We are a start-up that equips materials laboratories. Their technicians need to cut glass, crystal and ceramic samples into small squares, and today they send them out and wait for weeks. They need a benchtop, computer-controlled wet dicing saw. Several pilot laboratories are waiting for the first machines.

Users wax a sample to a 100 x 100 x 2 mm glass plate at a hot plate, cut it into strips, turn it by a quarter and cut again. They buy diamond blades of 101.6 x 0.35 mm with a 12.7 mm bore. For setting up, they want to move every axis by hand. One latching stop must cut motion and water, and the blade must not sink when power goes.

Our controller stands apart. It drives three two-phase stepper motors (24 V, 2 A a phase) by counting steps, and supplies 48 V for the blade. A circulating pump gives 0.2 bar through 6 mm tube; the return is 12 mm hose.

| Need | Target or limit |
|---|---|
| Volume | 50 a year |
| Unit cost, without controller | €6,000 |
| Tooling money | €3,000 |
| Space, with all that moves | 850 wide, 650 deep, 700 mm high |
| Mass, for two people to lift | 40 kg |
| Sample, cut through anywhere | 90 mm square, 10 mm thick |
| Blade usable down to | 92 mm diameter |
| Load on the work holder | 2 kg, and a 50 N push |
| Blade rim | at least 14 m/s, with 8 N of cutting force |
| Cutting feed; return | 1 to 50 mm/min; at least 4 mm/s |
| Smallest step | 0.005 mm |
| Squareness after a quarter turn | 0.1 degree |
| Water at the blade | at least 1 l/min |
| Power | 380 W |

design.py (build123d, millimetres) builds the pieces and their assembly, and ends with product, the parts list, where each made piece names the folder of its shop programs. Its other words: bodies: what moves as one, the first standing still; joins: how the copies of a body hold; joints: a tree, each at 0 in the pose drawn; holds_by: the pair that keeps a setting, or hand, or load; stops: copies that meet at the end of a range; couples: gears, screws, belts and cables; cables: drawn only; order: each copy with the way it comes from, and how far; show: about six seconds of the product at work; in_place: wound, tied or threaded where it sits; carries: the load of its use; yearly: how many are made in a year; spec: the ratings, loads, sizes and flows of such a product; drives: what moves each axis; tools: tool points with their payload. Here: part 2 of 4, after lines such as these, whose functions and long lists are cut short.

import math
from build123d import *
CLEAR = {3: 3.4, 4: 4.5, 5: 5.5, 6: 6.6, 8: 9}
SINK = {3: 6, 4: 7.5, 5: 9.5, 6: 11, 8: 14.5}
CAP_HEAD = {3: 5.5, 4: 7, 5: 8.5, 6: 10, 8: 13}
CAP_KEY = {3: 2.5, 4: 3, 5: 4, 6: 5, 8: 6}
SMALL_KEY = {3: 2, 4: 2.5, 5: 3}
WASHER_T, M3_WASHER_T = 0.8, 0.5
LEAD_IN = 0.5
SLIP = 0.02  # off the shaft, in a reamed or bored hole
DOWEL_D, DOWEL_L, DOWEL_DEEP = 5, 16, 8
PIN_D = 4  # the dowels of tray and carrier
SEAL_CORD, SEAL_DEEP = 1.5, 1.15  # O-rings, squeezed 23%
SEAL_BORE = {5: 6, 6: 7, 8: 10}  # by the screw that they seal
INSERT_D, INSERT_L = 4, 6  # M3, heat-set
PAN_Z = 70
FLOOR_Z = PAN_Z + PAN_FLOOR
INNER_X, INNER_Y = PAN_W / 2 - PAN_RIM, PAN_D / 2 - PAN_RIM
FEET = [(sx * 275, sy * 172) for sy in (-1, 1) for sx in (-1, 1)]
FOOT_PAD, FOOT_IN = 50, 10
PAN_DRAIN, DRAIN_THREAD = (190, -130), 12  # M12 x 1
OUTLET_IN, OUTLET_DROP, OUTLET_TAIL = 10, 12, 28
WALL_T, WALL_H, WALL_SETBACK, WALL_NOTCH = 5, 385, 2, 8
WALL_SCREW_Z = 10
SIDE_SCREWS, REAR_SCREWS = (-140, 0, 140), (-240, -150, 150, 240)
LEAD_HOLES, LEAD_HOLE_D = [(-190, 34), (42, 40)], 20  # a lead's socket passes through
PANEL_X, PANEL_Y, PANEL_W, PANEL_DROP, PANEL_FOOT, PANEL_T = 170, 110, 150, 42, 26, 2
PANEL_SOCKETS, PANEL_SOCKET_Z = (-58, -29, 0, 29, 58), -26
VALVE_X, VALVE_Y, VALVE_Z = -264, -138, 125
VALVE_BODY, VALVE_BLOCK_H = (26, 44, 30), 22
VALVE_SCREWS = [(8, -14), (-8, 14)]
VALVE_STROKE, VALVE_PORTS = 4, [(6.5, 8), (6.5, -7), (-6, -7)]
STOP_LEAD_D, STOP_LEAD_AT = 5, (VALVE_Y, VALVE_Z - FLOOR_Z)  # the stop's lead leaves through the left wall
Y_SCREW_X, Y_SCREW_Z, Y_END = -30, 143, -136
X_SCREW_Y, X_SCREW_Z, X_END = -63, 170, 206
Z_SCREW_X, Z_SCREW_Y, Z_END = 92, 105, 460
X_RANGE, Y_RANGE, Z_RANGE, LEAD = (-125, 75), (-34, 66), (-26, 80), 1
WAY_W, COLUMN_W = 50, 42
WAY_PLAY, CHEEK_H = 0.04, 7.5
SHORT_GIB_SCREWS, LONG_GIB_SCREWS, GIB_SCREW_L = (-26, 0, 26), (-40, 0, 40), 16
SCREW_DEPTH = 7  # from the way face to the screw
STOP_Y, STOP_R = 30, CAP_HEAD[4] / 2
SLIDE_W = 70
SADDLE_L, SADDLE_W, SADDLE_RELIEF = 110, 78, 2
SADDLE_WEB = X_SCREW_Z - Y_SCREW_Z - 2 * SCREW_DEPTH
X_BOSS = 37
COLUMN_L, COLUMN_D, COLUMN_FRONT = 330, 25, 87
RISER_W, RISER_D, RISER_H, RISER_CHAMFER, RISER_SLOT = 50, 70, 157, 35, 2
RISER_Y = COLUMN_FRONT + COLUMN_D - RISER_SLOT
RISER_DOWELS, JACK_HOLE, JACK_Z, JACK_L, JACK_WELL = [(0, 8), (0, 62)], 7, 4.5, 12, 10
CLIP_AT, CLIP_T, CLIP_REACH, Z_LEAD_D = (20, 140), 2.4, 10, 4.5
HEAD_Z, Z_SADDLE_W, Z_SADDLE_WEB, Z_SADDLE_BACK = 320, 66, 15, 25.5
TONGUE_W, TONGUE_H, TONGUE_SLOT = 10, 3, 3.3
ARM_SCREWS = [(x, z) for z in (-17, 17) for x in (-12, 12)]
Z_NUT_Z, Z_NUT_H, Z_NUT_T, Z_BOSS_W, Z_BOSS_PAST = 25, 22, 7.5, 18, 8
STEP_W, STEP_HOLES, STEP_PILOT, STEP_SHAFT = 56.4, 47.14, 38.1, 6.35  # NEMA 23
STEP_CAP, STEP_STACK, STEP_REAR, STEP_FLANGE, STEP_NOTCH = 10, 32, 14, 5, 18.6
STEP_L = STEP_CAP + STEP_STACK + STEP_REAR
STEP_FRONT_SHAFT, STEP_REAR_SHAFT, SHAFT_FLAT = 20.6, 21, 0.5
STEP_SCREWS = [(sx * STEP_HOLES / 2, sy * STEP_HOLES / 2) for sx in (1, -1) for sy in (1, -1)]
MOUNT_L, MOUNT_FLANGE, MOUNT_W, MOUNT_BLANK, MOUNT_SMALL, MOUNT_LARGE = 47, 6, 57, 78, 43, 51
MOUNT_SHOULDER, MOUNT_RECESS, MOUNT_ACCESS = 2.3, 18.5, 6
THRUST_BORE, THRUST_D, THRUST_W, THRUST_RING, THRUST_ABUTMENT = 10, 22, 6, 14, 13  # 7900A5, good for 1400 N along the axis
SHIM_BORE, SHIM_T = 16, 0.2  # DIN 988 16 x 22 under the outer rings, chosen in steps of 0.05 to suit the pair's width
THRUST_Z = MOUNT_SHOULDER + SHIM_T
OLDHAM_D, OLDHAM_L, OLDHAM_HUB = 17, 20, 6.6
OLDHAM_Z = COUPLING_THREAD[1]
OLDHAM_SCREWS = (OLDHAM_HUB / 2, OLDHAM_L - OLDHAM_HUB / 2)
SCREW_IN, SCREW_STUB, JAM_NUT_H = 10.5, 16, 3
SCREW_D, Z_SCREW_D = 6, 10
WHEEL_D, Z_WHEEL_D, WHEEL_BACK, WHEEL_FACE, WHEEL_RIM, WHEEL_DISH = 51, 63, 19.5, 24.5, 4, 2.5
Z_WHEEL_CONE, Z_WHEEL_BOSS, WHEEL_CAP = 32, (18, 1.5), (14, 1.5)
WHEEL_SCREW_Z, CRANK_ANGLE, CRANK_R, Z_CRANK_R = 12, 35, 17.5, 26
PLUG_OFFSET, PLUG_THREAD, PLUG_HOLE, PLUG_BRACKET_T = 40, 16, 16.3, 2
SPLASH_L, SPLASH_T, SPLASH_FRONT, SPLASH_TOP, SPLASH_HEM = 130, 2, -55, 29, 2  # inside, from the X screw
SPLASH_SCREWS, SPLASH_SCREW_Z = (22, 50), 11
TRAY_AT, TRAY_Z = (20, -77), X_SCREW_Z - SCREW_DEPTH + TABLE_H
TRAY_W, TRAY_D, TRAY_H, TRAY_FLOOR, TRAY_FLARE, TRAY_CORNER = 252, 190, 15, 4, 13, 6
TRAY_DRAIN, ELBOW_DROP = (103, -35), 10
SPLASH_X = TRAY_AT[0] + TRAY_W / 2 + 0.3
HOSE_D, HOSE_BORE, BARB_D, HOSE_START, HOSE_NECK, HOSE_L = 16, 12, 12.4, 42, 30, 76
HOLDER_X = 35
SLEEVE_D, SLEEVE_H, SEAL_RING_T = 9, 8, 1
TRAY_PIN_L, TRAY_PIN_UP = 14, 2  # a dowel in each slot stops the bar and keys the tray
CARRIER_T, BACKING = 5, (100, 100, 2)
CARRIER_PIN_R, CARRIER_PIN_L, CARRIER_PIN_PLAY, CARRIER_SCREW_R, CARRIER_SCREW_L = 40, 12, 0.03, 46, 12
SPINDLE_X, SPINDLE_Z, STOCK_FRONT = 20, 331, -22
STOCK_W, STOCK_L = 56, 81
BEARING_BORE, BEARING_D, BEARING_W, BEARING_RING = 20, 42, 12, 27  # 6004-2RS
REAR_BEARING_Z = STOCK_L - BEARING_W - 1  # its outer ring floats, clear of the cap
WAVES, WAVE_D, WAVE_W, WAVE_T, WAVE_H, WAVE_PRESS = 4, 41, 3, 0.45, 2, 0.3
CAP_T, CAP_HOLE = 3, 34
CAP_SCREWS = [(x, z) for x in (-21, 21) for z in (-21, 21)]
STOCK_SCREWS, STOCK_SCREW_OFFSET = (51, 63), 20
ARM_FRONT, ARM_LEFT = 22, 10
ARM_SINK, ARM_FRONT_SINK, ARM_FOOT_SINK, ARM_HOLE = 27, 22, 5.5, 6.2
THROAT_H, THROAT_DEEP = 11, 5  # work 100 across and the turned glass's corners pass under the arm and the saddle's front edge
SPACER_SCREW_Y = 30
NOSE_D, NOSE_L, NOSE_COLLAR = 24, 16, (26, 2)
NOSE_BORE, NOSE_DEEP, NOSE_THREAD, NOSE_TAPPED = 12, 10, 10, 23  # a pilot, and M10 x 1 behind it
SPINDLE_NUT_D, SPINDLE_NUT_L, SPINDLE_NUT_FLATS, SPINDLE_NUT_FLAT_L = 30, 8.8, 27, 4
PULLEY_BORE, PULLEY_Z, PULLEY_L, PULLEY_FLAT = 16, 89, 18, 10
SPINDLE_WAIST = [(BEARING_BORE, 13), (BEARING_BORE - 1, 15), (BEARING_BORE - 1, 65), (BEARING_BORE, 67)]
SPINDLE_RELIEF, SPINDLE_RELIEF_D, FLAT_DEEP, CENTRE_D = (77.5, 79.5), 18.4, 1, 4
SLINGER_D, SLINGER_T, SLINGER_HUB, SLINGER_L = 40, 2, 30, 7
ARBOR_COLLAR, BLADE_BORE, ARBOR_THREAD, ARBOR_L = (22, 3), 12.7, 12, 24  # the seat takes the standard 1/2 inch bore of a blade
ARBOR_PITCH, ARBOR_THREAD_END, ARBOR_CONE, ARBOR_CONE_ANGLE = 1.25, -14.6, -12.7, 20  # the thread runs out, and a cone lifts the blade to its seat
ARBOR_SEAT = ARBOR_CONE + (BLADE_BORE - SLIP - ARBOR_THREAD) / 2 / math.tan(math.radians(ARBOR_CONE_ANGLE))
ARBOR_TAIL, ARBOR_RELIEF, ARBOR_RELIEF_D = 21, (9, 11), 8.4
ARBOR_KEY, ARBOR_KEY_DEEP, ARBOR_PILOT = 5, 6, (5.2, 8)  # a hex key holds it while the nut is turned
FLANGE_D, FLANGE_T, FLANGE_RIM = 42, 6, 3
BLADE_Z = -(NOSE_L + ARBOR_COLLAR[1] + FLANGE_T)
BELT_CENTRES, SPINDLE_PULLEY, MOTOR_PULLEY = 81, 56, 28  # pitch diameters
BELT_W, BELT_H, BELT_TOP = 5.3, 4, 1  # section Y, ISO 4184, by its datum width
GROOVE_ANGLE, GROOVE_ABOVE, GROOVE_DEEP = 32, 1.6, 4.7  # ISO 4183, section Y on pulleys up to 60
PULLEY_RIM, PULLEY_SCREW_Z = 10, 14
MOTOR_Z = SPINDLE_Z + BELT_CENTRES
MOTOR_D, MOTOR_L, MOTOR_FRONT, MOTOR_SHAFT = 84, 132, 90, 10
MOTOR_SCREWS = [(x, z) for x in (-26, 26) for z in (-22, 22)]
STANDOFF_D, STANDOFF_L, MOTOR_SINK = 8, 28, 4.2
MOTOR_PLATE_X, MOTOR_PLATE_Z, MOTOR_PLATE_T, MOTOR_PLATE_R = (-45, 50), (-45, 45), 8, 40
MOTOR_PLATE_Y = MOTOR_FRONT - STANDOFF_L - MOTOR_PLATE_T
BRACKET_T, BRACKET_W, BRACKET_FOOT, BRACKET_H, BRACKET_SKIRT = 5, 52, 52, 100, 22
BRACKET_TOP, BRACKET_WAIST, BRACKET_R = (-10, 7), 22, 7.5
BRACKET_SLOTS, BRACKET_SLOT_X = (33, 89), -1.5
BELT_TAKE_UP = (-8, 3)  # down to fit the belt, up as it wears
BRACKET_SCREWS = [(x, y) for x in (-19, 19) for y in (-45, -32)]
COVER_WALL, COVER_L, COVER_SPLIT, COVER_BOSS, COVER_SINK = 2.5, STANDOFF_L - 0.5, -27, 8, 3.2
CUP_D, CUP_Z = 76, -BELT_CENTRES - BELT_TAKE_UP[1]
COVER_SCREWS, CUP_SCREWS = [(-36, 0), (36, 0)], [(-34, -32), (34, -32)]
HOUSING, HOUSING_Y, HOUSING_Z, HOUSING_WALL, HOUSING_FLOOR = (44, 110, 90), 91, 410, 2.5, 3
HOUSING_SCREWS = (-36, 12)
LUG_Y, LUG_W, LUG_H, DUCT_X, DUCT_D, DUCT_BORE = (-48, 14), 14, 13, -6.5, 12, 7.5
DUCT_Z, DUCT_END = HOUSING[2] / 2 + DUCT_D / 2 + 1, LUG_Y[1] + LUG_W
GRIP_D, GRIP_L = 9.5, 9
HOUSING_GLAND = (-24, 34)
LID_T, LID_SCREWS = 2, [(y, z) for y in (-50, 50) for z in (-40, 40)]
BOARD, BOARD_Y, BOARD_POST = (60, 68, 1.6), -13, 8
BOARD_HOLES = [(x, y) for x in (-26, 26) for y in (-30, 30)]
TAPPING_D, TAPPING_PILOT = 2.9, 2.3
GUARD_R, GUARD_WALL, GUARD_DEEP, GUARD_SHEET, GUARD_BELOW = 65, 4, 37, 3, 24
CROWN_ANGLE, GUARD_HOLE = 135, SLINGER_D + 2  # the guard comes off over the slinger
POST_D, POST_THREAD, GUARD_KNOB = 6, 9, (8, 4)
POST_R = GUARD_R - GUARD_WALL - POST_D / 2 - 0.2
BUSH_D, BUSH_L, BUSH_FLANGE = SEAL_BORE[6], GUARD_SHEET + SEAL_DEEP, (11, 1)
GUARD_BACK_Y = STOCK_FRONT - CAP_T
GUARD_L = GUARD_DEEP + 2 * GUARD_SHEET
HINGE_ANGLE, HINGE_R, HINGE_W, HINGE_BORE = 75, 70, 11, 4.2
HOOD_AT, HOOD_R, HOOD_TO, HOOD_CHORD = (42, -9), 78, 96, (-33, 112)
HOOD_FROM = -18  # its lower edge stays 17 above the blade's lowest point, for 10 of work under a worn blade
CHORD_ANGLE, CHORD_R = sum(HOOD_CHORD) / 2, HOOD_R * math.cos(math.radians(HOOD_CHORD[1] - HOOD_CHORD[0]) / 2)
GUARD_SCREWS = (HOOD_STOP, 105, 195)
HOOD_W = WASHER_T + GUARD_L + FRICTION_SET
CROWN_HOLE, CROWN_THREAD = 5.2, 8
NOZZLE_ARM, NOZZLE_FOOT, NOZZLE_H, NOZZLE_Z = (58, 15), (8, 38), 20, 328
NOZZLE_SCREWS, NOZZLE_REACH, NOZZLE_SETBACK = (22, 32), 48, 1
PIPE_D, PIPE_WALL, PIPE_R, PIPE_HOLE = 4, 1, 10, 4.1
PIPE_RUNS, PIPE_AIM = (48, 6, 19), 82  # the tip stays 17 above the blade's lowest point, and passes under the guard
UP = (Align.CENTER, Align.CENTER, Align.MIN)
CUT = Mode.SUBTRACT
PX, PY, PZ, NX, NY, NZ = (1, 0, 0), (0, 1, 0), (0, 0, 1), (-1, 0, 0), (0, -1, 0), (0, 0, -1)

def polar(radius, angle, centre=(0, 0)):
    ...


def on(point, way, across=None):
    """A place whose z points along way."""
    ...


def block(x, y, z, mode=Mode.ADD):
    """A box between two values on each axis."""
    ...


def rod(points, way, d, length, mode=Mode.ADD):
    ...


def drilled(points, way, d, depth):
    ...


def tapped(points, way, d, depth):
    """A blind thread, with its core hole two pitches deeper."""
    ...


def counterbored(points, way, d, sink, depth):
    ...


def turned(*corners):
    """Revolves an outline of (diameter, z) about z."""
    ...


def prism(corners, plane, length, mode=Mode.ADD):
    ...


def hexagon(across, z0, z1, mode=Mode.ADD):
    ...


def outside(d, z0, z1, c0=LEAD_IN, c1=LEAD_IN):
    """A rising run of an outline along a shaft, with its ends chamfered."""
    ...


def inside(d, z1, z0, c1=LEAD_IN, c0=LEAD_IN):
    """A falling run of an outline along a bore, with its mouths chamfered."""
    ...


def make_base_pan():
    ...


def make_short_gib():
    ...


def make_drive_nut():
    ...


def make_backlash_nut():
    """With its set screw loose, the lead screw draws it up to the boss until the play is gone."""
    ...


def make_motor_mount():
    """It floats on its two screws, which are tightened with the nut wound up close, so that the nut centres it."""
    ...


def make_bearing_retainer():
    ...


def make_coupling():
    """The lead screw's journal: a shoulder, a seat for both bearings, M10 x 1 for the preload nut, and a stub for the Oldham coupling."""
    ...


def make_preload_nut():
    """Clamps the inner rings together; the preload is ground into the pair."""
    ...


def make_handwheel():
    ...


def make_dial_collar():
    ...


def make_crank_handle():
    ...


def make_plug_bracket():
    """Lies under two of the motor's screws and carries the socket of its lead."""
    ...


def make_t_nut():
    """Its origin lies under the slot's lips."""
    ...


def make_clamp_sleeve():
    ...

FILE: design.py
# ---- Head
def make_head_arm():
    """Carries the headstock on its step; its origin is the middle of the saddle's front."""
    half, sole, front = SADDLE_W / 2, THROAT_H - SADDLE_W / 2, ARM_FRONT - ARM_BACK
    side, step = SPINDLE_X + STOCK_W / 2 - Z_SCREW_X, SPINDLE_Z - STOCK_W / 2 - HEAD_Z
    along = [STOCK_FRONT + y - ARM_BACK for y in STOCK_SCREWS]
    with BuildPart() as arm:
        block((side, Z_SADDLE_W / 2), (front, 0), (sole, half))
        block((ARM_LEFT - Z_SCREW_X, side), (front, 0), (sole, step))
        block((ARM_LEFT - Z_SCREW_X, -Z_SADDLE_W / 2), (STOCK_FRONT + STOCK_L - ARM_BACK, 0), (sole, half), CUT)  # room for the pulley cup
        block((-Z_SADDLE_W / 2, Z_SADDLE_W / 2), (0, TONGUE_H), (SLIP - TONGUE_W / 2, TONGUE_W / 2 - SLIP))
        counterbored([(x, front, z) for x, z in ARM_SCREWS], PY, 6, ARM_FRONT_SINK, -front)
        side_screws = [(Z_SADDLE_W / 2, y, SPINDLE_Z + STOCK_SCREW_OFFSET - HEAD_Z) for y in along]
        drilled(side_screws, NX, SINK[5], ARM_SINK)
        drilled(side_screws, NX, ARM_HOLE, Z_SADDLE_W / 2 - side)
        counterbored([(SPINDLE_X + STOCK_SCREW_OFFSET - Z_SCREW_X, y, sole) for y in along], PZ, 5, ARM_FOOT_SINK, step - sole)
    return arm.part


def make_headstock():
    """Its origin is the middle of its front face."""
    half = STOCK_W / 2
    with BuildPart() as stock:
        block((-half, half), (0, STOCK_L), (-half, half))
        drilled([(0, 0, 0)], PY, BEARING_D, STOCK_L)
        chamfer(stock.edges().filter_by(GeomType.CIRCLE), LEAD_IN)
        tapped([(x, 0, z) for x, z in CAP_SCREWS], PY, 4, 9)
        tapped([(x, STOCK_L, z) for x, z in CAP_SCREWS], NY, 4, 9)
        tapped([(half, y, STOCK_SCREW_OFFSET) for y in STOCK_SCREWS], NX, 5, 11)
        tapped([(STOCK_SCREW_OFFSET, y, -half) for y in STOCK_SCREWS], PZ, 5, 11)
        tapped([(x, MOTOR_PLATE_Y - STOCK_FRONT + y, half) for x, y in BRACKET_SCREWS], NZ, 4, 10)
        drilled([(0, SPACER_SCREW_Y, -half)], PZ, 5, half)
        drilled([(-half, NOZZLE_SETBACK + y, NOZZLE_Z - SPINDLE_Z) for y in NOZZLE_SCREWS], PX, 4, half)
    return stock.part


def make_bearing_cap():
    with BuildPart() as cap:
        with BuildSketch():
            RectangleRounded(STOCK_W - 1, STOCK_W - 1, 3)
            Circle(CAP_HOLE / 2, mode=CUT)
        extrude(amount=CAP_T)
        drilled([(x, y, 0) for x, y in CAP_SCREWS], PZ, CLEAR[4], CAP_T)
    return cap.part


def make_bearing_spacer():
    """A set screw locks it behind the front outer ring, so the blade has no end float; the wave spring on its rear end presses the other ring with 100 N, warm or cold."""
    length = REAR_BEARING_Z - BEARING_W - WAVE_H
    with BuildPart() as spacer:
        turned(*outside(BEARING_D - 0.1, 0, length), *inside(CAP_HOLE, length, 0, 0.3, 0.3))
    return spacer.part


def make_inner_spacer():
    """The spindle's nut clamps both inner rings against it, so that none of its force passes through the balls."""
    length = REAR_BEARING_Z - BEARING_W
    with BuildPart() as spacer:
        turned(*outside(NOSE_COLLAR[0], 0, length, 0.3, 0.3), *inside(BEARING_BORE + 0.1, length, 0))
    return spacer.part


def make_spindle():
    (relief, thread), end, (collar, wide) = SPINDLE_RELIEF, PULLEY_Z + PULLEY_L, NOSE_COLLAR
    pilot, tapped_to = NOSE_DEEP - NOSE_L, NOSE_TAPPED - NOSE_L
    with BuildPart() as spindle:
        turned(*outside(NOSE_D, -NOSE_L, -wide, LEAD_IN, 0), (collar, -wide), (collar, 0), (BEARING_BORE, 0), *SPINDLE_WAIST,
               (BEARING_BORE, relief), (SPINDLE_RELIEF_D, relief), (SPINDLE_RELIEF_D, thread),  # the relief of the M20 x 1 thread
               *outside(BEARING_BORE, thread, PULLEY_Z, 0), *outside(PULLEY_BORE - SLIP, PULLEY_Z, end, 0), (CENTRE_D, end), (0, end - CENTRE_D / 2 * math.sqrt(3)),
               (0, tapped_to + 2), (NOSE_THREAD - 1, tapped_to + 2), (NOSE_THREAD - 1, tapped_to), (NOSE_THREAD, tapped_to), (NOSE_THREAD, pilot), *inside(NOSE_BORE, pilot, -NOSE_L, 0))
        block((PULLEY_BORE / 2 - FLAT_DEEP, PULLEY_BORE), (-PULLEY_BORE, PULLEY_BORE), (end - PULLEY_FLAT, end), CUT)
    return spindle.part


def make_spindle_nut():
    with BuildPart() as nut:
        turned(*outside(NOSE_COLLAR[0], 0, 1, 0.3, 0), *outside(SPINDLE_NUT_D, 1, SPINDLE_NUT_L, 0.3), *inside(BEARING_BORE, SPINDLE_NUT_L, 0))
        for side in (-1, 1):
            block((-20, 20), (side * SPINDLE_NUT_FLATS / 2, side * 20), (SPINDLE_NUT_L - SPINDLE_NUT_FLAT_L, SPINDLE_NUT_L), CUT)
    return nut.part


def make_slinger():
    """Pressed over a knurl on the spindle's nose, up to its collar."""
    with BuildPart() as slinger:
        turned((SLINGER_D - 2, 0), (SLINGER_D, 1), (SLINGER_D, SLINGER_T), *outside(SLINGER_HUB, SLINGER_T, SLINGER_L, 0, 0.3), *inside(NOSE_D - 0.1, SLINGER_L, 0, LEAD_IN, 0))
    return slinger.part


def make_arbor():
    """Its origin lies on the spindle's nose, to which its tail draws the ground collar; the blade turns so that arbor and nut draw tight."""
    collar, length = ARBOR_COLLAR
    pilot, tail = ARBOR_RELIEF
    with BuildPart() as arbor:
        turned((0, -ARBOR_L), *outside(ARBOR_THREAD, -ARBOR_L, ARBOR_CONE, 0.8, 0), (BLADE_BORE - SLIP, ARBOR_SEAT), (BLADE_BORE - SLIP, -length),
               *outside(collar, -length, 0, 0.3, 0.3), *outside(NOSE_BORE - SLIP / 2, 0, pilot, 0), (ARBOR_RELIEF_D, pilot), (ARBOR_RELIEF_D, tail),
               *outside(NOSE_THREAD, tail, ARBOR_TAIL, 0, 0.7), (0, ARBOR_TAIL))
        drilled([(0, 0, -ARBOR_L)], PZ, *ARBOR_PILOT)
        hexagon(ARBOR_KEY + 0.05, -ARBOR_L, ARBOR_KEY_DEEP - ARBOR_L, CUT)
    return arbor.part


def make_blade_flange():
    """Relieved, so that only its rim presses on the blade at z = 0."""
    with BuildPart() as flange:
        turned((FLANGE_D, 0), (FLANGE_D, FLANGE_RIM), (ARBOR_COLLAR[0] + 2, FLANGE_T), *inside(BLADE_BORE, FLANGE_T, 0.5, 0.3, 0), (FLANGE_D - 9, 0.5), (FLANGE_D - 8, 0))
    return flange.part


def belt_section(pitch, above, below):
    """(diameter, z) of the flanks of the belt, bent round a pulley, from its pitch line at z = 0."""
    half = lambda rise: BELT_W / 2 + rise * math.tan(math.radians(GROOVE_ANGLE / 2))
    return [(pitch + 2 * above, -half(above)), (pitch - 2 * below, -half(-below)), (pitch - 2 * below, half(-below)), (pitch + 2 * above, half(above))]


def belt_groove(pitch):
    return [(d, z + PULLEY_RIM / 2) for d, z in belt_section(pitch, GROOVE_ABOVE, GROOVE_DEEP)]


def pulley(pitch, bore, hub):
    rim = outside(pitch + 2 * GROOVE_ABOVE, 0, PULLEY_RIM, 0.3, 0.3)
    with BuildPart() as wheel:
        turned(*rim[:2], *belt_groove(pitch), *rim[2:],
               *outside(hub, PULLEY_RIM, PULLEY_L, 0), *inside(bore, PULLEY_L, 0))
        drilled([(0, 0, PULLEY_SCREW_Z)], PX, 4, hub)
    return wheel.part


def make_spindle_pulley():
    return pulley(SPINDLE_PULLEY, PULLEY_BORE, 30)


def make_motor_pulley():
    return pulley(MOTOR_PULLEY, MOTOR_SHAFT, 24)


def make_motor_plate():
    """Its origin lies on the motor's axis, in its rear face."""
    (x0, x1), (z0, z1) = MOTOR_PLATE_X, MOTOR_PLATE_Z
    with BuildPart() as plate:
        with BuildSketch() as outline:
            Polygon((x0, z0), (x1, z0), (x1, z1), (x0, z1), align=None)
            fillet(outline.vertices().sort_by_distance((x1, z1))[0], MOTOR_PLATE_R)
        extrude(amount=MOTOR_PLATE_T)
        counterbored([(x, z, MOTOR_PLATE_T) for x, z in MOTOR_SCREWS], NZ, 4, MOTOR_SINK, MOTOR_PLATE_T)
        counterbored([(x, z, MOTOR_PLATE_T) for x, z in COVER_SCREWS + CUP_SCREWS], NZ, 3, COVER_SINK, MOTOR_PLATE_T)
        drilled([(BRACKET_SLOT_X, STOCK_TOP + z - MOTOR_Z, 0) for z in BRACKET_SLOTS], PZ, 5, MOTOR_PLATE_T)
        tapped([(x0, HOUSING_Z + z - MOTOR_Z, MOTOR_PLATE_T / 2) for z in HOUSING_SCREWS], PX, 4, 10)
    return plate.part


def bracket_outline():
    """The motor bracket's upright, seen from the front."""
    half = BRACKET_W / 2
    return [(-half, 0), (half, 0), (half, BRACKET_SKIRT), (BRACKET_WAIST, BRACKET_SKIRT + 4), (BRACKET_TOP[1], BRACKET_H), (BRACKET_TOP[0], BRACKET_H),
            (BRACKET_TOP[0], BRACKET_SKIRT + 4), (BRACKET_TOP[0] - 4, BRACKET_SKIRT), (-half, BRACKET_SKIRT)]


def make_motor_bracket():
    """Its slots tension the belt; its origin lies on the headstock, at the motor plate."""
    with BuildPart() as bracket:
        with BuildSketch(Plane.YZ) as section:
            Polygon((0, 0), (0, BRACKET_H), (-BRACKET_T, BRACKET_H), (-BRACKET_T, BRACKET_T), (-BRACKET_FOOT, BRACKET_T), (-BRACKET_FOOT, 0), align=None)
            fillet(section.vertices().sort_by_distance((0, 0))[0], BRACKET_R + BRACKET_T)
            fillet(section.vertices().sort_by_distance((-BRACKET_T, BRACKET_T))[0], BRACKET_R)
        extrude(amount=BRACKET_W / 2, both=True)
        prism(bracket_outline(), Plane.XZ, BRACKET_FOOT, Mode.INTERSECT)
        with BuildSketch(Plane.XZ):
            with Locations(*[(BRACKET_SLOT_X, z + sum(BELT_TAKE_UP) / 2) for z in BRACKET_SLOTS]):
                SlotCenterToCenter(BELT_TAKE_UP[1] - BELT_TAKE_UP[0], CLEAR[5], rotation=90)
        extrude(amount=BRACKET_T, mode=CUT)
        drilled([(x, y, 0) for x, y in BRACKET_SCREWS], PZ, CLEAR[4], BRACKET_T)
    return bracket.part


def make_motor_standoff():
    with BuildPart() as standoff:
        turned(*outside(STANDOFF_D, 0, STANDOFF_L, 0.3, 0.3), *inside(CLEAR[4], STANDOFF_L, 0, 0, 0))
    return standoff.part


def belt_loop(upper, lower):
    """A line round two circles, of which the first lies at the origin and the second BELT_CENTRES below."""
    lean = math.degrees(math.asin((lower - upper) / BELT_CENTRES))
    below = (0, -BELT_CENTRES)
    with BuildLine(mode=Mode.PRIVATE) as loop:
        top = ThreePointArc(polar(upper, lean), polar(upper, 90), polar(upper, 180 - lean))
        low = ThreePointArc(polar(lower, 180 - lean, below), polar(lower, 270, below), polar(lower, lean, below))
        Line(top @ 1, low @ 0)
        Line(low @ 1, top @ 0)
    return Wire(loop.edges())


def horseshoe(d, centre, z0, z1, mode=Mode.ADD):
    """Half a circle, and its two legs as far as the line where the covers meet."""
    rod([(0, centre, z0)], PZ, d, z1 - z0, mode)
    block((-d / 2, d / 2), (centre, COVER_SPLIT), (z0, z1), mode)


def cover(d, centre, back, screws):
    """Its origin lies on the motor's axis and its rim on the motor plate, at z = 0; back is the thickness of its rear wall."""
    open_end = math.copysign(1, COVER_SPLIT - centre)
    with BuildPart() as shell:
        horseshoe(d, centre, -COVER_L, 0)
        horseshoe(d - 2 * COVER_WALL, centre, back - COVER_L, 0, CUT)
        block((-d, d), (COVER_SPLIT - open_end * 0.3, COVER_SPLIT + open_end * d), (-COVER_L, 0), CUT)
        rod([(x, y, 0) for x, y in screws], NZ, COVER_BOSS - 0.2, COVER_L)
        drilled([(x, y, 0) for x, y in screws], NZ, INSERT_D, INSERT_L + 2)
    return shell.part


def make_belt_cover():
    """Lifts off upward after two screws; the motor's face shuts its rear."""
    return cover(MOTOR_D, 0, 0, COVER_SCREWS)


def make_pulley_cup():
    """Drops off downward after two screws."""
    return cover(CUP_D, CUP_Z, 2, CUP_SCREWS)


def make_speed_housing():
    """Open to the left; its origin is the middle of the face that lies on the motor plate."""
    deep, long, high = HOUSING
    top = high / 2
    with BuildPart() as housing:
        with BuildSketch(Plane.YZ):
            RectangleRounded(long, high, 3)
        extrude(amount=-deep)
        with BuildSketch(Plane.YZ.offset(-HOUSING_FLOOR)):
            RectangleRounded(long - 2 * HOUSING_WALL, high - 2 * HOUSING_WALL, 1)
        extrude(amount=-deep, mode=CUT)
        rod([(-HOUSING_FLOOR, y, z) for y, z in LID_SCREWS], NX, 8, deep - HOUSING_FLOOR)
        drilled([(-deep, y, z) for y, z in LID_SCREWS], PX, TAPPING_PILOT, 10)
        posts = [(-HOUSING_FLOOR, BOARD_Y - x, y) for x, y in BOARD_HOLES]
        rod(posts, NX, 7, BOARD_POST)
        drilled([(x - BOARD_POST, y, z) for x, y, z in posts], PX, TAPPING_PILOT, BOARD_POST + 1)
        with BuildSketch(Plane.YZ):  # two lugs and the duct of the motor's lead
            with Locations(*[(y, top + LUG_H / 2 - 1) for y in LUG_Y]):
                RectangleRounded(LUG_W, LUG_H + 2, 5)
        extrude(amount=3 - deep)
        rod([(DUCT_X, LUG_Y[0], DUCT_Z)], PY, DUCT_D, DUCT_END - LUG_Y[0])
        block((DUCT_X - 4.5, DUCT_X + 4.5), LUG_Y, (top - 1, DUCT_Z))
        drilled([(DUCT_X, -20, DUCT_Z)], PY, DUCT_BORE, long)
        drilled([(DUCT_X, DUCT_END, DUCT_Z)], NY, GRIP_D, GRIP_L + 1)
        block((DUCT_X - 3, DUCT_X + 3), (-20, -2), (top - HOUSING_WALL, DUCT_Z), CUT)
        drilled([(0, MOTOR_PLATE_Y + MOTOR_PLATE_T / 2 - HOUSING_Y, z) for z in HOUSING_SCREWS], NX, CLEAR[4], HOUSING_FLOOR)
        drilled([(*HOUSING_GLAND, -top)], PZ, 12.3, HOUSING_WALL)
    return housing.part


def make_speed_panel():
    with BuildPart() as panel:
        with BuildSketch():
            RectangleRounded(*HOUSING[1:], 3)
        extrude(amount=LID_T)
        drilled([(y, z, 0) for y, z in LID_SCREWS], PZ, CLEAR[3], LID_T)
    return panel.part


def make_speed_board():
    with BuildPart() as board:
        Box(*BOARD, align=UP)
        drilled([(x, y, 0) for x, y in BOARD_HOLES], PZ, 3.2, BOARD[2])
    return board.part


# ---- Guard: x to the right, y up and z to the front, about the spindle
def guard_sheet():
    Cylinder(GUARD_R, GUARD_SHEET, align=UP)
    block((-GUARD_R, GUARD_R), (-GUARD_R, polar(GUARD_R, -GUARD_BELOW)[1]), (0, GUARD_SHEET), CUT)


def band(radius, wall, start, end, centre=(0, 0)):
    """The section of a strip that is bent round."""
    middle = (start + end) / 2
    with BuildSketch(mode=Mode.PRIVATE) as section:
        with BuildLine():
            outer = ThreePointArc(*[polar(radius, a, centre) for a in (start, middle, end)])
            inner = ThreePointArc(*[polar(radius - wall, a, centre) for a in (end, middle, start)])
            Line(outer @ 1, inner @ 0)
            Line(inner @ 1, outer @ 0)
        make_face()
    return section.sketch


def make_guard_back():
    with BuildPart() as back:
        guard_sheet()
        drilled([(0, 0, 0)], PZ, GUARD_HOLE, GUARD_SHEET)
        drilled([(x, y, 0) for x, y in CAP_SCREWS], PZ, BUSH_D + 0.2, GUARD_SHEET)
        drilled([(*polar(POST_R, a), 0) for a in GUARD_SCREWS], PZ, CLEAR[3], GUARD_SHEET)
    return back.part


def make_guard_bush():
    """The cap's screw tightens on it, metal to metal; only an O-ring under its flange presses on the acrylic."""
    flange, thick = BUSH_FLANGE
    with BuildPart() as bush:
        turned(*outside(BUSH_D, 0, BUSH_L, 0.3, 0), *outside(flange, BUSH_L, BUSH_L + thick, 0, 0.3), *inside(CLEAR[4], BUSH_L + thick, 0, 0, 0))
    return bush.part


def make_guard_post():
    """Takes the thumb screws of the guard's face, which come out at each change of blade."""
    with BuildPart() as post:
        turned((0, 0), *outside(POST_D, 0, GUARD_DEEP, 0.3, 0.3), (0, GUARD_DEEP))
        tapped([(0, 0, 0)], PZ, 3, POST_THREAD)
        tapped([(0, 0, GUARD_DEEP)], NZ, 3, POST_THREAD)
    return post.part


def make_guard_drum():
    with BuildPart() as drum:
        extrude(band(GUARD_R, GUARD_WALL, -GUARD_BELOW, 180 + GUARD_BELOW), GUARD_DEEP, dir=PZ)
        drilled([(0, 0, GUARD_DEEP / 2)], (*polar(1, CROWN_ANGLE), 0), CROWN_HOLE, GUARD_R + 1)
    return drum.part


def make_guard_face():
    with BuildPart() as face:
        guard_sheet()
        drilled([(*polar(POST_R, a), 0) for a in GUARD_SCREWS], PZ, CLEAR[3], GUARD_SHEET)
    return face.part


def make_hinge_block():
    """Its origin lies on the hood's hinge, and its hollow sole on the drum."""
    with BuildPart() as hinge:
        with BuildSketch():
            Circle(HINGE_W / 2)
            Rectangle(HINGE_W, HINGE_W, align=(Align.CENTER, Align.MAX))
            with Locations((0, -HINGE_R)):
                Circle(GUARD_R + 0.05, mode=CUT)
            Circle(HINGE_BORE / 2, mode=CUT)
        extrude(amount=GUARD_L)
    return hinge.part


def make_hood_cheek():
    hinge = polar(HINGE_R, HINGE_ANGLE)
    with BuildPart() as cheek:
        with BuildSketch():
            with BuildLine():
                rim = ThreePointArc(*[polar(HOOD_R, a, HOOD_AT) for a in (HOOD_CHORD[0], CHORD_ANGLE, HOOD_CHORD[1])])
                Line(rim @ 1, rim @ 0)
            make_face()
            with Locations(hinge):
                Circle(7)
                Circle(HINGE_BORE / 2, mode=CUT)
        extrude(amount=GUARD_SHEET, dir=PZ)
        block((0, 2 * HOOD_R), (-HOOD_R, polar(HOOD_R, HOOD_FROM, HOOD_AT)[1]), (0, GUARD_SHEET), CUT)
    return cheek.part


def make_hood_strip():
    with BuildPart() as strip:
        extrude(band(HOOD_R, GUARD_SHEET, HOOD_FROM, HOOD_TO), HOOD_W, dir=PZ)
    return strip.part


def make_nozzle_block():
    """Its origin lies on the headstock's left face, at the nozzle's height."""
    (long, wide), (thick, deep), half = NOZZLE_ARM, NOZZLE_FOOT, NOZZLE_H / 2
    with BuildPart() as holder:
        with BuildSketch(Plane.XY.offset(-half)) as outline:
            Polygon((0, 0), (0, deep), (-thick, deep), (-thick, wide), (-long, wide), (-long, 0), align=None)
            fillet(outline.vertices().sort_by_distance((-thick, wide))[0], 3.2)
        extrude(amount=NOZZLE_H, dir=PZ)
        drilled([(0, y, 0) for y in NOZZLE_SCREWS], NX, CLEAR[4], thick)
        drilled([(-NOZZLE_REACH, 0, 0)], PY, PIPE_HOLE, wide)
        drilled([(-NOZZLE_REACH, wide / 2, -half)], PZ, 5, half)
    return holder.part


def make_nozzle_pipe():
    """Runs forward from its origin, turns down in the blade's plane, and aims at the lower rim."""
    forward, down, tip = PIPE_RUNS
    y, z = -forward - PIPE_R, -PIPE_R - down
    bend = lambda a: (PIPE_R - PIPE_R * math.cos(math.radians(a)), y, z - PIPE_R * math.sin(math.radians(a)))
    with BuildPart() as pipe:
        with BuildLine():
            run = Line((0, 0, 0), (0, -forward, 0))
            knee = TangentArc(run @ 1, (0, y, -PIPE_R), tangent=NY)
            drop = Line(knee @ 1, (0, y, z))
            toe = ThreePointArc(drop @ 1, bend(PIPE_AIM / 2), bend(PIPE_AIM))
            Line(toe @ 1, toe @ 1 + (toe % 1) * tip)
        with BuildSketch(Plane.XZ):
            Circle(PIPE_D / 2)
            Circle(PIPE_D / 2 - PIPE_WALL, mode=CUT)
        sweep()
    return pipe.part


# ---- Bought parts
def cap_screw(d, length):
    with BuildPart() as screw:
        turned((0, -length), *outside(d, -length, 0, 0.12 * d, 0), *outside(CAP_HEAD[d], 0, d, 0, d / 10), (0, d))
        hexagon(CAP_KEY[d], 0.45 * d, d, CUT)
    return screw.part


def button_screw(d, length):
    head, high = 1.9 * d, 0.55 * d
    with BuildPart() as screw:
        turned((0, -length), *outside(d, -length, 0, 0.12 * d, 0), (head, 0), (head, 0.15 * high), (0.9 * head, 0.4 * high), (0.7 * head, 0.75 * high), (0.45 * head, high), (0, high))
        hexagon(SMALL_KEY[d], 0.3 * high, high, CUT)
    return screw.part


def set_screw(d, length):
    with BuildPart() as screw:
        turned((0, -length), *outside(d, -length, 0, 0.12 * d, 0), (0, 0))
        hexagon(d / 2, -min(0.39 * length, 2.5), 0, CUT)
    return screw.part


def tapping_screw(length):
    with BuildPart() as screw:
        turned((0, -length), (0.6, -length), (TAPPING_D, 2.3 - length), (TAPPING_D, 0), (5.5, 0), (5.5, 1.4), (3.6, 2.4), (0, 2.4))
        for turn in (0, 90):
            with Locations(Location((0, 0, 1.2), (0, 0, turn))):
                Box(3, 0.7, 2, align=UP, mode=CUT)
    return screw.part


def nut(d, across, high):
    with BuildPart() as hexagon_nut:
        hexagon(across, 0, high)
        drilled([(0, 0, 0)], PZ, d, high)
    return hexagon_nut.part


def ring(bore, d, high):
    with BuildPart() as plain:
        turned((d, 0), (d, high), (bore, high), (bore, 0))
    return plain.part


def inner_ring(bore, d, high, edge):
    with BuildPart() as inner:
        turned((d, 0), (d, high), *inside(bore, high, 0, edge, edge))
    return inner.part


def dowel(d, length):
    with BuildPart() as pin:
        turned((0, 0), *outside(d, 0, length, d / 10, d / 10), (0, length))
    return pin.part


def o_ring(screw):
    with BuildPart() as seal:
        Torus((SEAL_BORE[screw] + SEAL_CORD) / 2, SEAL_CORD / 2)
    return seal.part


def make_cover_insert():
    with BuildPart() as insert:
        turned((INSERT_D, -INSERT_L), (INSERT_D, 0), (3, 0), (3, -INSERT_L))
    return insert.part


def make_cable_clip():
    with BuildPart() as clip:
        radius = Z_LEAD_D / 2 + CLIP_T / 2
        block((-5, CLIP_REACH), (-5, 5), (0, CLIP_T))
        rod([(CLIP_REACH, -5, radius + 0.1)], PY, 2 * radius, 10)
        drilled([(CLIP_REACH, -5, radius + 0.1)], PY, Z_LEAD_D, 10)
        drilled([(0, 0, 0)], PZ, 4.3, CLIP_T)
    return clip.part


def make_nozzle_union():
    """Its origin lies on the pipe's end."""
    with BuildPart() as union:
        turned((9, -13), (9, -2), (10.5, 0), (10.5, 15), (6.1, 15), (6.1, 2), (2.5, 2), (2.5, 0), (PIPE_D, 0), (PIPE_D, -13))
    return union.part


def outer_ring(bore, seal, d, high):
    """With its seals, which reach from the inner ring to the diameter seal."""
    with BuildPart() as outer:
        turned((d, 0), (d, high), (seal, high), (seal, high - 0.3), (bore + 0.1, high - 0.3), (bore + 0.1, 0.3), (seal, 0.3), (seal, 0))
    return outer.part


def make_wave_spring():
    """One turn with a gap; its origin lies on the spacer's end."""
    swing, sections = (WAVE_H + WAVE_PRESS - WAVE_T) / 2, 6 * WAVES
    with BuildPart() as spring:
        for a in [360 * (k + 0.5) / sections for k in range(sections)]:
            centre = (*polar((WAVE_D - WAVE_W) / 2, a), WAVE_H / 2 + swing * math.sin(math.radians(WAVES * a)))
            with BuildSketch(Plane(centre, x_dir=(*polar(1, a), 0), z_dir=(*polar(1, a + 90), 0))):
                Rectangle(WAVE_W, WAVE_T)
        loft(ruled=True)
    return spring.part


def make_oldham_coupling():
    """Two hubs and the disc that slides between them."""
    near, far = OLDHAM_HUB, OLDHAM_L - OLDHAM_HUB
    with BuildPart() as oldham:
        turned(*outside(OLDHAM_D, 0, near, 0.3, 0.3), *outside(OLDHAM_D, near, far, 0.3, 0.3)[1:-1], *outside(OLDHAM_D, far, OLDHAM_L, 0.3, 0.3),
               *inside(STEP_SHAFT, OLDHAM_L, far, 0.3, 0), *inside(STEP_SHAFT + 1.5, far, near, 0, 0), *inside(STEP_SHAFT, near, 0, 0, 0.3))
        drilled([(0, 0, z) for z in OLDHAM_SCREWS], PX, 4, OLDHAM_D)
    return oldham.part


def make_mount_plug():
    with BuildPart() as plug:
        turned((0, -3), *outside(MOUNT_ACCESS + 0.2, -3, 0, LEAD_IN, 0), (MOUNT_ACCESS + 3, 0), (MOUNT_ACCESS + 2, 1), (0, 1))
    return plug.part


def make_wheel_cap():
    d, high = WHEEL_CAP
    with BuildPart() as cap:
        turned((0, -3), *outside(STEP_SHAFT + 0.04, -3, 0, LEAD_IN, 0), *outside(d, 0, high, 0, 0.8), (0, high))
    return cap.part


def make_backing_plate():
    with BuildPart() as glass:
        Box(*BACKING, align=UP)
    return glass.part

def make_levelling_foot():
    with BuildPart() as foot:
        with BuildSketch(Plane.XZ):
            with BuildLine():
                pad = Polyline((0, PAN_Z + FOOT_IN), (0, 0), (FOOT_PAD / 2 - 2, 0))
                rim = ThreePointArc(pad @ 1, (FOOT_PAD / 2, 6), (17, 15))
                Polyline(rim @ 1, (16, 20), (10, 24), (5, 24), (5, PAN_Z + FOOT_IN), pad @ 0)
            make_face()
        revolve(axis=Axis.Z)
        hexagon(16, 24, 32)
    return foot.part


def stepper_body(z0, z1, corner):
    """A length of the motor's square, notched at the corners for its screws."""
    with BuildSketch(Plane.XY.offset(z0), mode=Mode.PRIVATE) as outline:
        Rectangle(STEP_W, STEP_W)
        with GridLocations(2 * STEP_NOTCH + 20, 2 * STEP_NOTCH + 20, 2, 2):
            RectangleRounded(20, 20, 4.5, mode=CUT)
        chamfer(outline.vertices().filter_by(lambda v: max(abs(v.X), abs(v.Y)) > STEP_W / 2 - 0.01), corner)
    extrude(outline.sketch, z1 - z0)


def make_stepper_front_cap():
    with BuildPart() as cap:
        with BuildSketch():
            RectangleRounded(STEP_W, STEP_W, 4.5)
        extrude(amount=STEP_FLANGE)
        stepper_body(STEP_FLANGE, STEP_CAP, 1)
        rod([(0, 0, 0)], NZ, STEP_PILOT - 0.05, 1.6)
        drilled([(0, 0, -2)], PZ, STEP_SHAFT + 0.05, STEP_L)
        drilled([(x, y, 0) for x, y in STEP_SCREWS], PZ, 5, STEP_FLANGE)
    return cap.part


def make_stepper_stator():
    with BuildPart() as stator:
        stepper_body(STEP_CAP, STEP_CAP + STEP_STACK, 3)
        drilled([(0, 0, 0)], PZ, 35.4, STEP_L)
    return stator.part


def make_stepper_rear_cap():
    with BuildPart() as cap:
        stepper_body(STEP_L - STEP_REAR, STEP_L, 1)
        drilled([(0, 0, 0)], PZ, STEP_SHAFT + 0.05, STEP_L)
        drilled([(-STEP_W / 2, 0, STEP_L - STEP_REAR / 2)], PX, 6, 6)  # the lead's outlet
    return cap.part


def make_stepper_grommet():
    with BuildPart() as grommet:
        with Locations((-STEP_W / 2, 0, STEP_L - STEP_REAR / 2)):
            with Locations(on((0, 0, 0), NX)):
                Cone(5, 4, 3, align=UP)
            rod([(0, 0, 0)], PX, 6, 3)
            drilled([(3, 0, 0)], NX, Z_LEAD_D, 6)
    return grommet.part


def make_stepper_rotor():
    with BuildPart() as rotor:
        rod([(0, 0, -STEP_FRONT_SHAFT)], PZ, STEP_SHAFT - 0.01, STEP_FRONT_SHAFT + STEP_L + STEP_REAR_SHAFT)
        rod([(0, 0, STEP_CAP + 0.05)], PZ, 35, STEP_STACK - 0.1)
        for z in ((-STEP_FRONT_SHAFT, -4), (STEP_L + 4, STEP_L + STEP_REAR_SHAFT)):
            block((STEP_SHAFT / 2 - SHAFT_FLAT, STEP_SHAFT), (-STEP_SHAFT, STEP_SHAFT), z, CUT)
    return rotor.part


def make_spindle_motor():
    """Its origin is the middle of its front face."""
    with BuildPart() as motor:
        turned(*outside(MOTOR_D, 0, 12, 1, 0), (MOTOR_D - 1, 12), (MOTOR_D - 1, MOTOR_L - 26), *outside(MOTOR_D, MOTOR_L - 26, MOTOR_L, 0, 5), (30, MOTOR_L), (28, MOTOR_L + 4), (0, MOTOR_L + 4),
               (0, MOTOR_L - 6), (MOTOR_SHAFT + 0.05, MOTOR_L - 6), (MOTOR_SHAFT + 0.05, MOTOR_L - 24), (52, MOTOR_L - 24), (52, 16), (MOTOR_SHAFT + 0.05, 16), (MOTOR_SHAFT + 0.05, 0))
        for angle in (-20, 160):  # brush caps
            rod([(*polar(MOTOR_D / 2 - 3, angle), MOTOR_L - 15)], (*polar(1, angle), 0), 16, 13)
        drilled([(x, y, 0) for x, y in MOTOR_SCREWS], PZ, 4, 12)
    return motor.part


def make_spindle_armature():
    front = STOCK_FRONT + PULLEY_Z - MOTOR_FRONT
    with BuildPart() as armature:
        rod([(0, 0, front)], PZ, MOTOR_SHAFT - 0.01, MOTOR_L - 7 - front)
        rod([(0, 0, 16.05)], PZ, 51, MOTOR_L - 40.1)
        block((MOTOR_SHAFT / 2 - FLAT_DEEP, MOTOR_SHAFT), (-MOTOR_SHAFT, MOTOR_SHAFT), (front, -3), CUT)
    return armature.part


def make_belt():
    with BuildPart() as belt:
        with BuildSketch(Plane.YZ):
            Polygon(*[(d / 2, z) for d, z in belt_section(MOTOR_PULLEY, BELT_TOP, BELT_H - BELT_TOP)], align=None)
        sweep(path=belt_loop(MOTOR_PULLEY / 2, SPINDLE_PULLEY / 2))
    return belt.part


def cable_clamp(z0, z1):
    rod([(0, 0, z0)], PZ, 10, z1 - z0)
    block((-3, 3), (-8, 8), (z0 + 1, z1 - 1))


def make_lead_socket():
    with BuildPart() as socket:
        turned((0, -21), (13, -21), (15.5, -18), (15.5, -10), (17, -10), (17, -2), (19, -2), (19, 0), (PLUG_THREAD, 0), (PLUG_THREAD, 12), (12.5, 12), (12.5, 2), (0, 2))
        cable_clamp(-30, -21)
        drilled([(0, 0, -30)], PZ, 6.6, 12)
    return socket.part


def make_lead_plug():
    """Its origin lies on the socket's mouth."""
    with BuildPart() as plug:
        turned((0, -8), (12.3, -8), (12.3, 0), (PLUG_THREAD, 0), (PLUG_THREAD, -6), (18.5, -6), (18.5, 4), (14.5, 4), (14.5, 19), (12, 21), (0, 21))
        cable_clamp(21, 29)
        drilled([(0, 0, 29)], NZ, 6.2, 12)
    return plug.part


def make_grommet():
    with BuildPart() as grommet:
        turned((LEAD_HOLE_D + 4, -2), (LEAD_HOLE_D + 4, 0), (LEAD_HOLE_D, 0), (LEAD_HOLE_D, WALL_T), (LEAD_HOLE_D + 1.5, WALL_T), (LEAD_HOLE_D, WALL_T + 2), (8, WALL_T + 2), (8, -2))
    return grommet.part


def make_cord_grip():
    with BuildPart() as grip:
        turned(*outside(GRIP_D + 0.4, -GRIP_L, 0, LEAD_IN, 0), (DUCT_D, 0), (DUCT_D, 2), (8.5, 8), (7, 8), (7, -GRIP_L))
    return grip.part


def make_gland():
    with BuildPart() as gland:
        turned((12, -8), (12, 5.5), (16.7, 5.5), (16.7, 16), (12, 22), (7, 22), (7, -8))
        hexagon(15, 0, 3.5)
        drilled([(0, 0, 0)], PZ, 7, 4)
    return gland.part


def make_valve_body():
    """The stop's valve and its sealed contacts. Its z runs to the front; the inlet and two outlets lie at the rear, and the lead leaves on the left."""
    w, long, h = VALVE_BODY
    with BuildPart() as valve:
        Box(w, h, long)
        turned((0, long / 2), (22, long / 2), (22, 28), (29, 28), (29, 46), (24, 47), (24, 52), (22, 52), (22, 60), (18.1, 60), (18.1, 52), (0, 52))
        for x, y in VALVE_PORTS:
            rod([(x, y, -long / 2)], NZ, 10, 12)
            drilled([(x, y, -long / 2 - 12)], PZ, 6.1, 10)
        drilled([(x, h / 2, -y) for x, y in VALVE_SCREWS], NY, CLEAR[4], h)
        drilled([(-w / 2, 0, 0)], PX, STOP_LEAD_D, 6)
    return valve.part


def make_valve_collar():
    with BuildPart() as collar:
        turned(*outside(33, 52, 63, 1, 1), (18.1, 63), (18.1, 60), (22, 60), (22, 52))
    return collar.part


def make_stop_button():
    with BuildPart() as button:
        with BuildSketch(Plane.XZ):
            with BuildLine():
                stem = Polyline((0, 81), (0, 52 + VALVE_STROKE), (9, 52 + VALVE_STROKE), (9, 63 + VALVE_STROKE), (19, 63 + VALVE_STROKE), (19, 74))
                ThreePointArc(stem @ 1, (11, 79), stem @ 0)
            make_face()
        revolve(axis=Axis.Z)
    return button.part


def fitting(thread, length, across, d, high, bore):
    """A straight water fitting; its thread points to -z."""
    with BuildPart() as union:
        rod([(0, 0, 0)], NZ, thread, length)
        hexagon(across, 0, 4)
        rod([(0, 0, 4)], PZ, d, high - 4)
        drilled([(0, 0, -length)], PZ, min(bore, thread - 2.5), length + high)
        drilled([(0, 0, high)], NZ, bore, high - 5)
    return union.part


def make_pan_outlet():
    """An elbow, so that its hose leaves level between pan and bench; its thread points to -z."""
    with BuildPart() as outlet:
        rod([(0, 0, -OUTLET_IN)], PZ, DRAIN_THREAD, OUTLET_IN + OUTLET_DROP)
        hexagon(16, 0, 4)
        with Locations((0, 0, OUTLET_DROP)):
            Sphere(6.5)
        rod([(0, 0, OUTLET_DROP)], NX, BARB_D, OUTLET_TAIL)
        drilled([(0, 0, -OUTLET_IN)], PZ, 8.5, OUTLET_IN + OUTLET_DROP + 2)
        drilled([(0, 0, OUTLET_DROP)], NX, 8, OUTLET_TAIL)
    return outlet.part


def falling(angle):
    """A way that leans to the right from straight down."""
    return Vector(math.sin(math.radians(angle)), 0, -math.cos(math.radians(angle)))


def make_drain_elbow():
    barb = falling(HOSE_START)
    with BuildPart() as elbow:
        rod([(0, 0, TRAY_FLOOR)], NZ, DRAIN_THREAD, TRAY_FLOOR + ELBOW_DROP)
        hexagon(15, -3, 0)
        with Locations((0, 0, -ELBOW_DROP)):
            Sphere(6.5)
        rod([(0, 0, -ELBOW_DROP)], barb, BARB_D, 24)
        drilled([(0, 0, TRAY_FLOOR)], NZ, 8.5, TRAY_FLOOR + ELBOW_DROP + 2)
        drilled([(0, 0, -ELBOW_DROP)], barb, 8, 24)
    return elbow.part


def make_drain_hose():
    """Its origin is the elbow's knee."""
    barb = falling(HOSE_START)
    with BuildPart() as hose:
        with BuildLine():
            neck = Line(barb * 7, barb * HOSE_NECK)
            TangentArc(neck @ 1, neck @ 1 + falling(HOSE_START + 7) * HOSE_L, tangent=barb)
        with BuildSketch(Plane(neck @ 0, z_dir=barb)):
            Circle(HOSE_D / 2)
            Circle(HOSE_BORE / 2, mode=CUT)
        sweep()
    return hose.part


def thumb_screw(d, length, head, high, point=None):
    with BuildPart() as screw:
        turned((0, -length), *outside(d, -length, 0, (d - point) / 2 if point else 0.12 * d, 0), (head / 2, 0), (head / 2, high / 3), *outside(head, high / 3, high, high / 8, high / 8), (0, high))
    return screw.part


# ---- Places that follow from the sizes above
Y_STOP = X_SCREW_Y + SADDLE_W / 2 + Y_RANGE[1] + STOP_R
X_STOP = Y_SCREW_X + SADDLE_L / 2 - X_RANGE[0] + STOP_R
Z_STOPS = (HEAD_Z - SADDLE_W / 2 + Z_RANGE[0] - STOP_R, HEAD_Z + SADDLE_W / 2 + Z_RANGE[1] + STOP_R)
ARM_BACK = COLUMN_FRONT - Z_SADDLE_WEB
STOCK_TOP = SPINDLE_Z + STOCK_W / 2

X_DRIVE = on((X_END, X_SCREW_Y, X_SCREW_Z), PX, PY)
Y_DRIVE = on((Y_SCREW_X, Y_END, Y_SCREW_Z), NY, NX)
Z_DRIVE = on((Z_SCREW_X, Z_SCREW_Y, Z_END), PZ, NX)
DRIVES = [X_DRIVE, Y_DRIVE, Z_DRIVE]
MOTORS = [drive * Pos(0, 0, MOUNT_L) for drive in DRIVES]
CASES = [motor * Rot(0, 0, turn) for motor, turn in zip(MOTORS, (90, -90, 0))]  # the leads of X and Y leave downward
WHEELS = [motor * Pos(0, 0, STEP_L) for motor in MOTORS]
CRANKS = [wheel * Pos(*polar(radius, CRANK_ANGLE), WHEEL_FACE) for wheel, radius in zip(WHEELS, (CRANK_R, CRANK_R, Z_CRANK_R))]
OLDHAMS = [drive * Pos(0, 0, OLDHAM_Z) for drive in DRIVES]
ACCESS_R = (MOUNT_SMALL + (MOUNT_LARGE - MOUNT_SMALL) * (OLDHAM_Z + OLDHAM_SCREWS[0]) / (MOUNT_L - MOUNT_FLANGE)) / 2
SPLASH = Pos(SPLASH_X, X_SCREW_Y, X_SCREW_Z)
SPLASH_SEATS = [SPLASH * on((x, SLIDE_W / 2 + SPLASH_T, SPLASH_SCREW_Z), PY) for x in SPLASH_SCREWS]
SOCKETS = [motor * Pos(-PLUG_OFFSET, 0, STEP_FLANGE) for motor in MOTORS[:2]]
BED = on((Y_SCREW_X, Y_END, Y_SCREW_Z + SCREW_DEPTH), PZ, NY)
TABLE = on((X_END, X_SCREW_Y, X_SCREW_Z - SCREW_DEPTH), NZ, PX)
COLUMN = on((Z_SCREW_X, COLUMN_FRONT, Z_END), NY, PZ)
RISER = Pos(Z_SCREW_X, RISER_Y, FLOOR_Z)
CLIP = RISER * on((-RISER_W / 2, *CLIP_AT), NX, PY)
SADDLE = Pos(Y_SCREW_X, X_SCREW_Y, Y_SCREW_Z + SCREW_DEPTH)
Z_SADDLE = Pos(Z_SCREW_X, COLUMN_FRONT, HEAD_Z)
Z_NUT = Pos(Z_SCREW_X, Z_SCREW_Y, HEAD_Z + Z_NUT_Z)
BOSSES = [SADDLE * on((X_BOSS, 0, SADDLE_WEB + SCREW_DEPTH), PX, NZ), SADDLE * on((0, 0, -SCREW_DEPTH), NY, PZ)]
WAYS = [(SADDLE * on((0, 0, SADDLE_WEB), NZ, NX), WAY_W, SADDLE_W, LONG_GIB_SCREWS),  # each with y toward its gib
        (SADDLE * on((0, 0, 0), PZ, PY), WAY_W, SADDLE_W, SHORT_GIB_SCREWS),
        (Z_SADDLE * on((0, 0, 0), NY, NZ), COLUMN_W, Z_SADDLE_W, SHORT_GIB_SCREWS)]
GIBS = [way * Pos(0, width / 2 + WAY_PLAY, 0) for way, width, _, _ in WAYS]
HOLDER = Pos(HOLDER_X, X_SCREW_Y, 0)
ELBOW = Pos(TRAY_AT[0] + TRAY_DRAIN[0], TRAY_AT[1] + TRAY_DRAIN[1], TRAY_Z)
STOCK = Pos(SPINDLE_X, STOCK_FRONT, SPINDLE_Z)
SPINDLE = STOCK * on((0, 0, 0), PY, PX)
MOTOR = on((SPINDLE_X, MOTOR_FRONT, MOTOR_Z), PY, PX)
MOTOR_PULLEY_AT = SPINDLE * Pos(0, -BELT_CENTRES, PULLEY_Z)
PLATE = on((SPINDLE_X, MOTOR_FRONT - STANDOFF_L, MOTOR_Z), NY, PX)
BRACKET = Pos(SPINDLE_X, MOTOR_PLATE_Y, STOCK_TOP)
SPEED = Pos(SPINDLE_X + MOTOR_PLATE_X[0], HOUSING_Y, HOUSING_Z)
HOUSING_SEATS = [SPEED * on((-HOUSING_FLOOR, MOTOR_PLATE_Y + MOTOR_PLATE_T / 2 - HOUSING_Y, z), NX) for z in HOUSING_SCREWS]
LID = SPEED * on((-HOUSING[0], 0, 0), NX, NY)
BOARD_AT = SPEED * on((-HOUSING_FLOOR - BOARD_POST, BOARD_Y, 0), NX, NY)
GLAND = SPEED * on((*HOUSING_GLAND, -HOUSING[2] / 2), NZ, PY)
GUARD = on((SPINDLE_X, GUARD_BACK_Y, SPINDLE_Z), NY, PX)
POSTS = [GUARD * Pos(*polar(POST_R, a)) for a in GUARD_SCREWS]
HINGE = GUARD * Pos(*polar(HINGE_R, HINGE_ANGLE))
CROWN = GUARD * on((*polar(GUARD_R, CROWN_ANGLE), GUARD_SHEET + GUARD_DEEP / 2), (*polar(1, CROWN_ANGLE), 0), PZ)
NOZZLE = Pos(SPINDLE_X - STOCK_W / 2, STOCK_FRONT + NOZZLE_SETBACK, NOZZLE_Z)
PIPE = NOZZLE * Pos(-NOZZLE_REACH, BLADE_Z - NOZZLE_SETBACK + PIPE_RUNS[0] + PIPE_R, 0)
UNION = PIPE * on((0, 0, 0), PY)
VALVE = on((VALVE_X, VALVE_Y, VALVE_Z), NY, PX)
PANEL = Pos(PANEL_X, PANEL_Y, PAN_Z)
INLETS = [PANEL * on((-PANEL_T, y, PANEL_SOCKET_Z), PX, PY) for y in PANEL_SOCKETS]
LEFT_WALL, RIGHT_WALL = on((-INNER_X, 0, FLOOR_Z), PX, PY), on((INNER_X - WALL_T, 0, FLOOR_Z), PX, PY)
REAR_WALL = on((0, INNER_Y, FLOOR_Z), NY, PX)
WALL_SCREWS = ([LEFT_WALL * Pos(y, WALL_SCREW_Z, WALL_T) for y in SIDE_SCREWS] + [RIGHT_WALL * on((y, WALL_SCREW_Z, 0), NZ) for y in SIDE_SCREWS]
               + [REAR_WALL * Pos(x, WALL_SCREW_Z, WALL_T) for x in REAR_SCREWS])
FLIP = Rot(180, 0, 0)

if __name__ == "__main__":
    foot, foot_nut, location_pin = make_levelling_foot(), nut(10, 16, 8.4), dowel(DOWEL_D, DOWEL_L)
    mount, retainer, coupling, preload_nut, jam_nut = make_motor_mount(), make_bearing_retainer(), make_coupling(), make_preload_nut(), nut(SCREW_D, 10, JAM_NUT_H)
    oldham, mount_plug, wheel_cap, stepper_grommet = make_oldham_coupling(), make_mount_plug(), make_wheel_cap(), make_stepper_grommet()
    thrust_outer, thrust_inner = outer_ring(THRUST_RING, MOUNT_RECESS, THRUST_D, THRUST_W), inner_ring(THRUST_BORE, THRUST_RING, THRUST_W, 0.3)
    thrust_shim = ring(SHIM_BORE, THRUST_D, SHIM_T)
    thrust_places = [drive * Pos(0, 0, THRUST_Z + z) for drive in DRIVES for z in (0, THRUST_W)]
    front_cap, stator, rear_cap, rotor = make_stepper_front_cap(), make_stepper_stator(), make_stepper_rear_cap(), make_stepper_rotor()
    wheel, dial, crank, plug_bracket = make_handwheel(), make_dial_collar(), make_crank_handle(), make_plug_bracket()
    short_gib, drive_nut, backlash_nut = make_short_gib(), make_drive_nut(), make_backlash_nut()
    t_nut, sleeve, seal_ring, insert = make_t_nut(), make_clamp_sleeve(), ring(5.2, SLEEVE_D, SEAL_RING_T), make_cover_insert()
    tray_seal, bed_seal, riser_seal = o_ring(5), o_ring(6), o_ring(8)
    bearing_outer, bearing_inner = outer_ring(BEARING_RING, CAP_HOLE + 1, BEARING_D, BEARING_W), inner_ring(BEARING_BORE, BEARING_RING, BEARING_W, 0.6)
    bearing_cap, flange, standoff, cheek = make_bearing_cap(), make_blade_flange(), make_motor_standoff(), make_hood_cheek()
    bush, post, guard_screw, nylon3 = make_guard_bush(), make_guard_post(), thumb_screw(3, 10, *GUARD_KNOB), ring(3.2, 7, M3_WASHER_T)
    tray_pin, carrier_pin, carrier_screw = dowel(PIN_D, TRAY_PIN_L), dowel(PIN_D, CARRIER_PIN_L), thumb_screw(4, CARRIER_SCREW_L, 12, 6)
    lead_socket, lead_plug, socket_nut, grommet = make_lead_socket(), make_lead_plug(), nut(PLUG_THREAD, 19, 3), make_grommet()
    m4x8, m4x10, m4x12, m4x16, m4x20, m4x25, m4x40, m4x60 = (cap_screw(4, length) for length in (8, 10, 12, 16, 20, 25, 40, 60))
    m5x12, m5x14, m5x30, m5x60 = (cap_screw(5, length) for length in (12, 14, 30, 60))
    m3x10, m6x25, m6x30, m6x40, m8x25 = cap_screw(3, 10), cap_screw(6, 25), cap_screw(6, 30), cap_screw(6, 40), cap_screw(8, 25)
    button3x10, button4x10, button4x12, button4x16 = button_screw(3, 10), button_screw(4, 10), button_screw(4, 12), button_screw(4, 16)
    set4x5, set4x8, set4x12, set4x16 = (set_screw(4, length) for length in (5, 8, JACK_L, GIB_SCREW_L))
    lock_nut, washer4, washer5 = nut(4, 7, 2), ring(4.3, 9, WASHER_T), ring(5.3, 10, 1)
    tapping = tapping_screw(9.5)
    flat = STEP_SHAFT / 2 - SHAFT_FLAT
    assembly = Compound(children=[
        Pos(0, 0, PAN_Z) * make_base_pan(),  # Base pan-1
        *[Pos(x, y, 0) * foot for x, y in FEET],  # Levelling foot
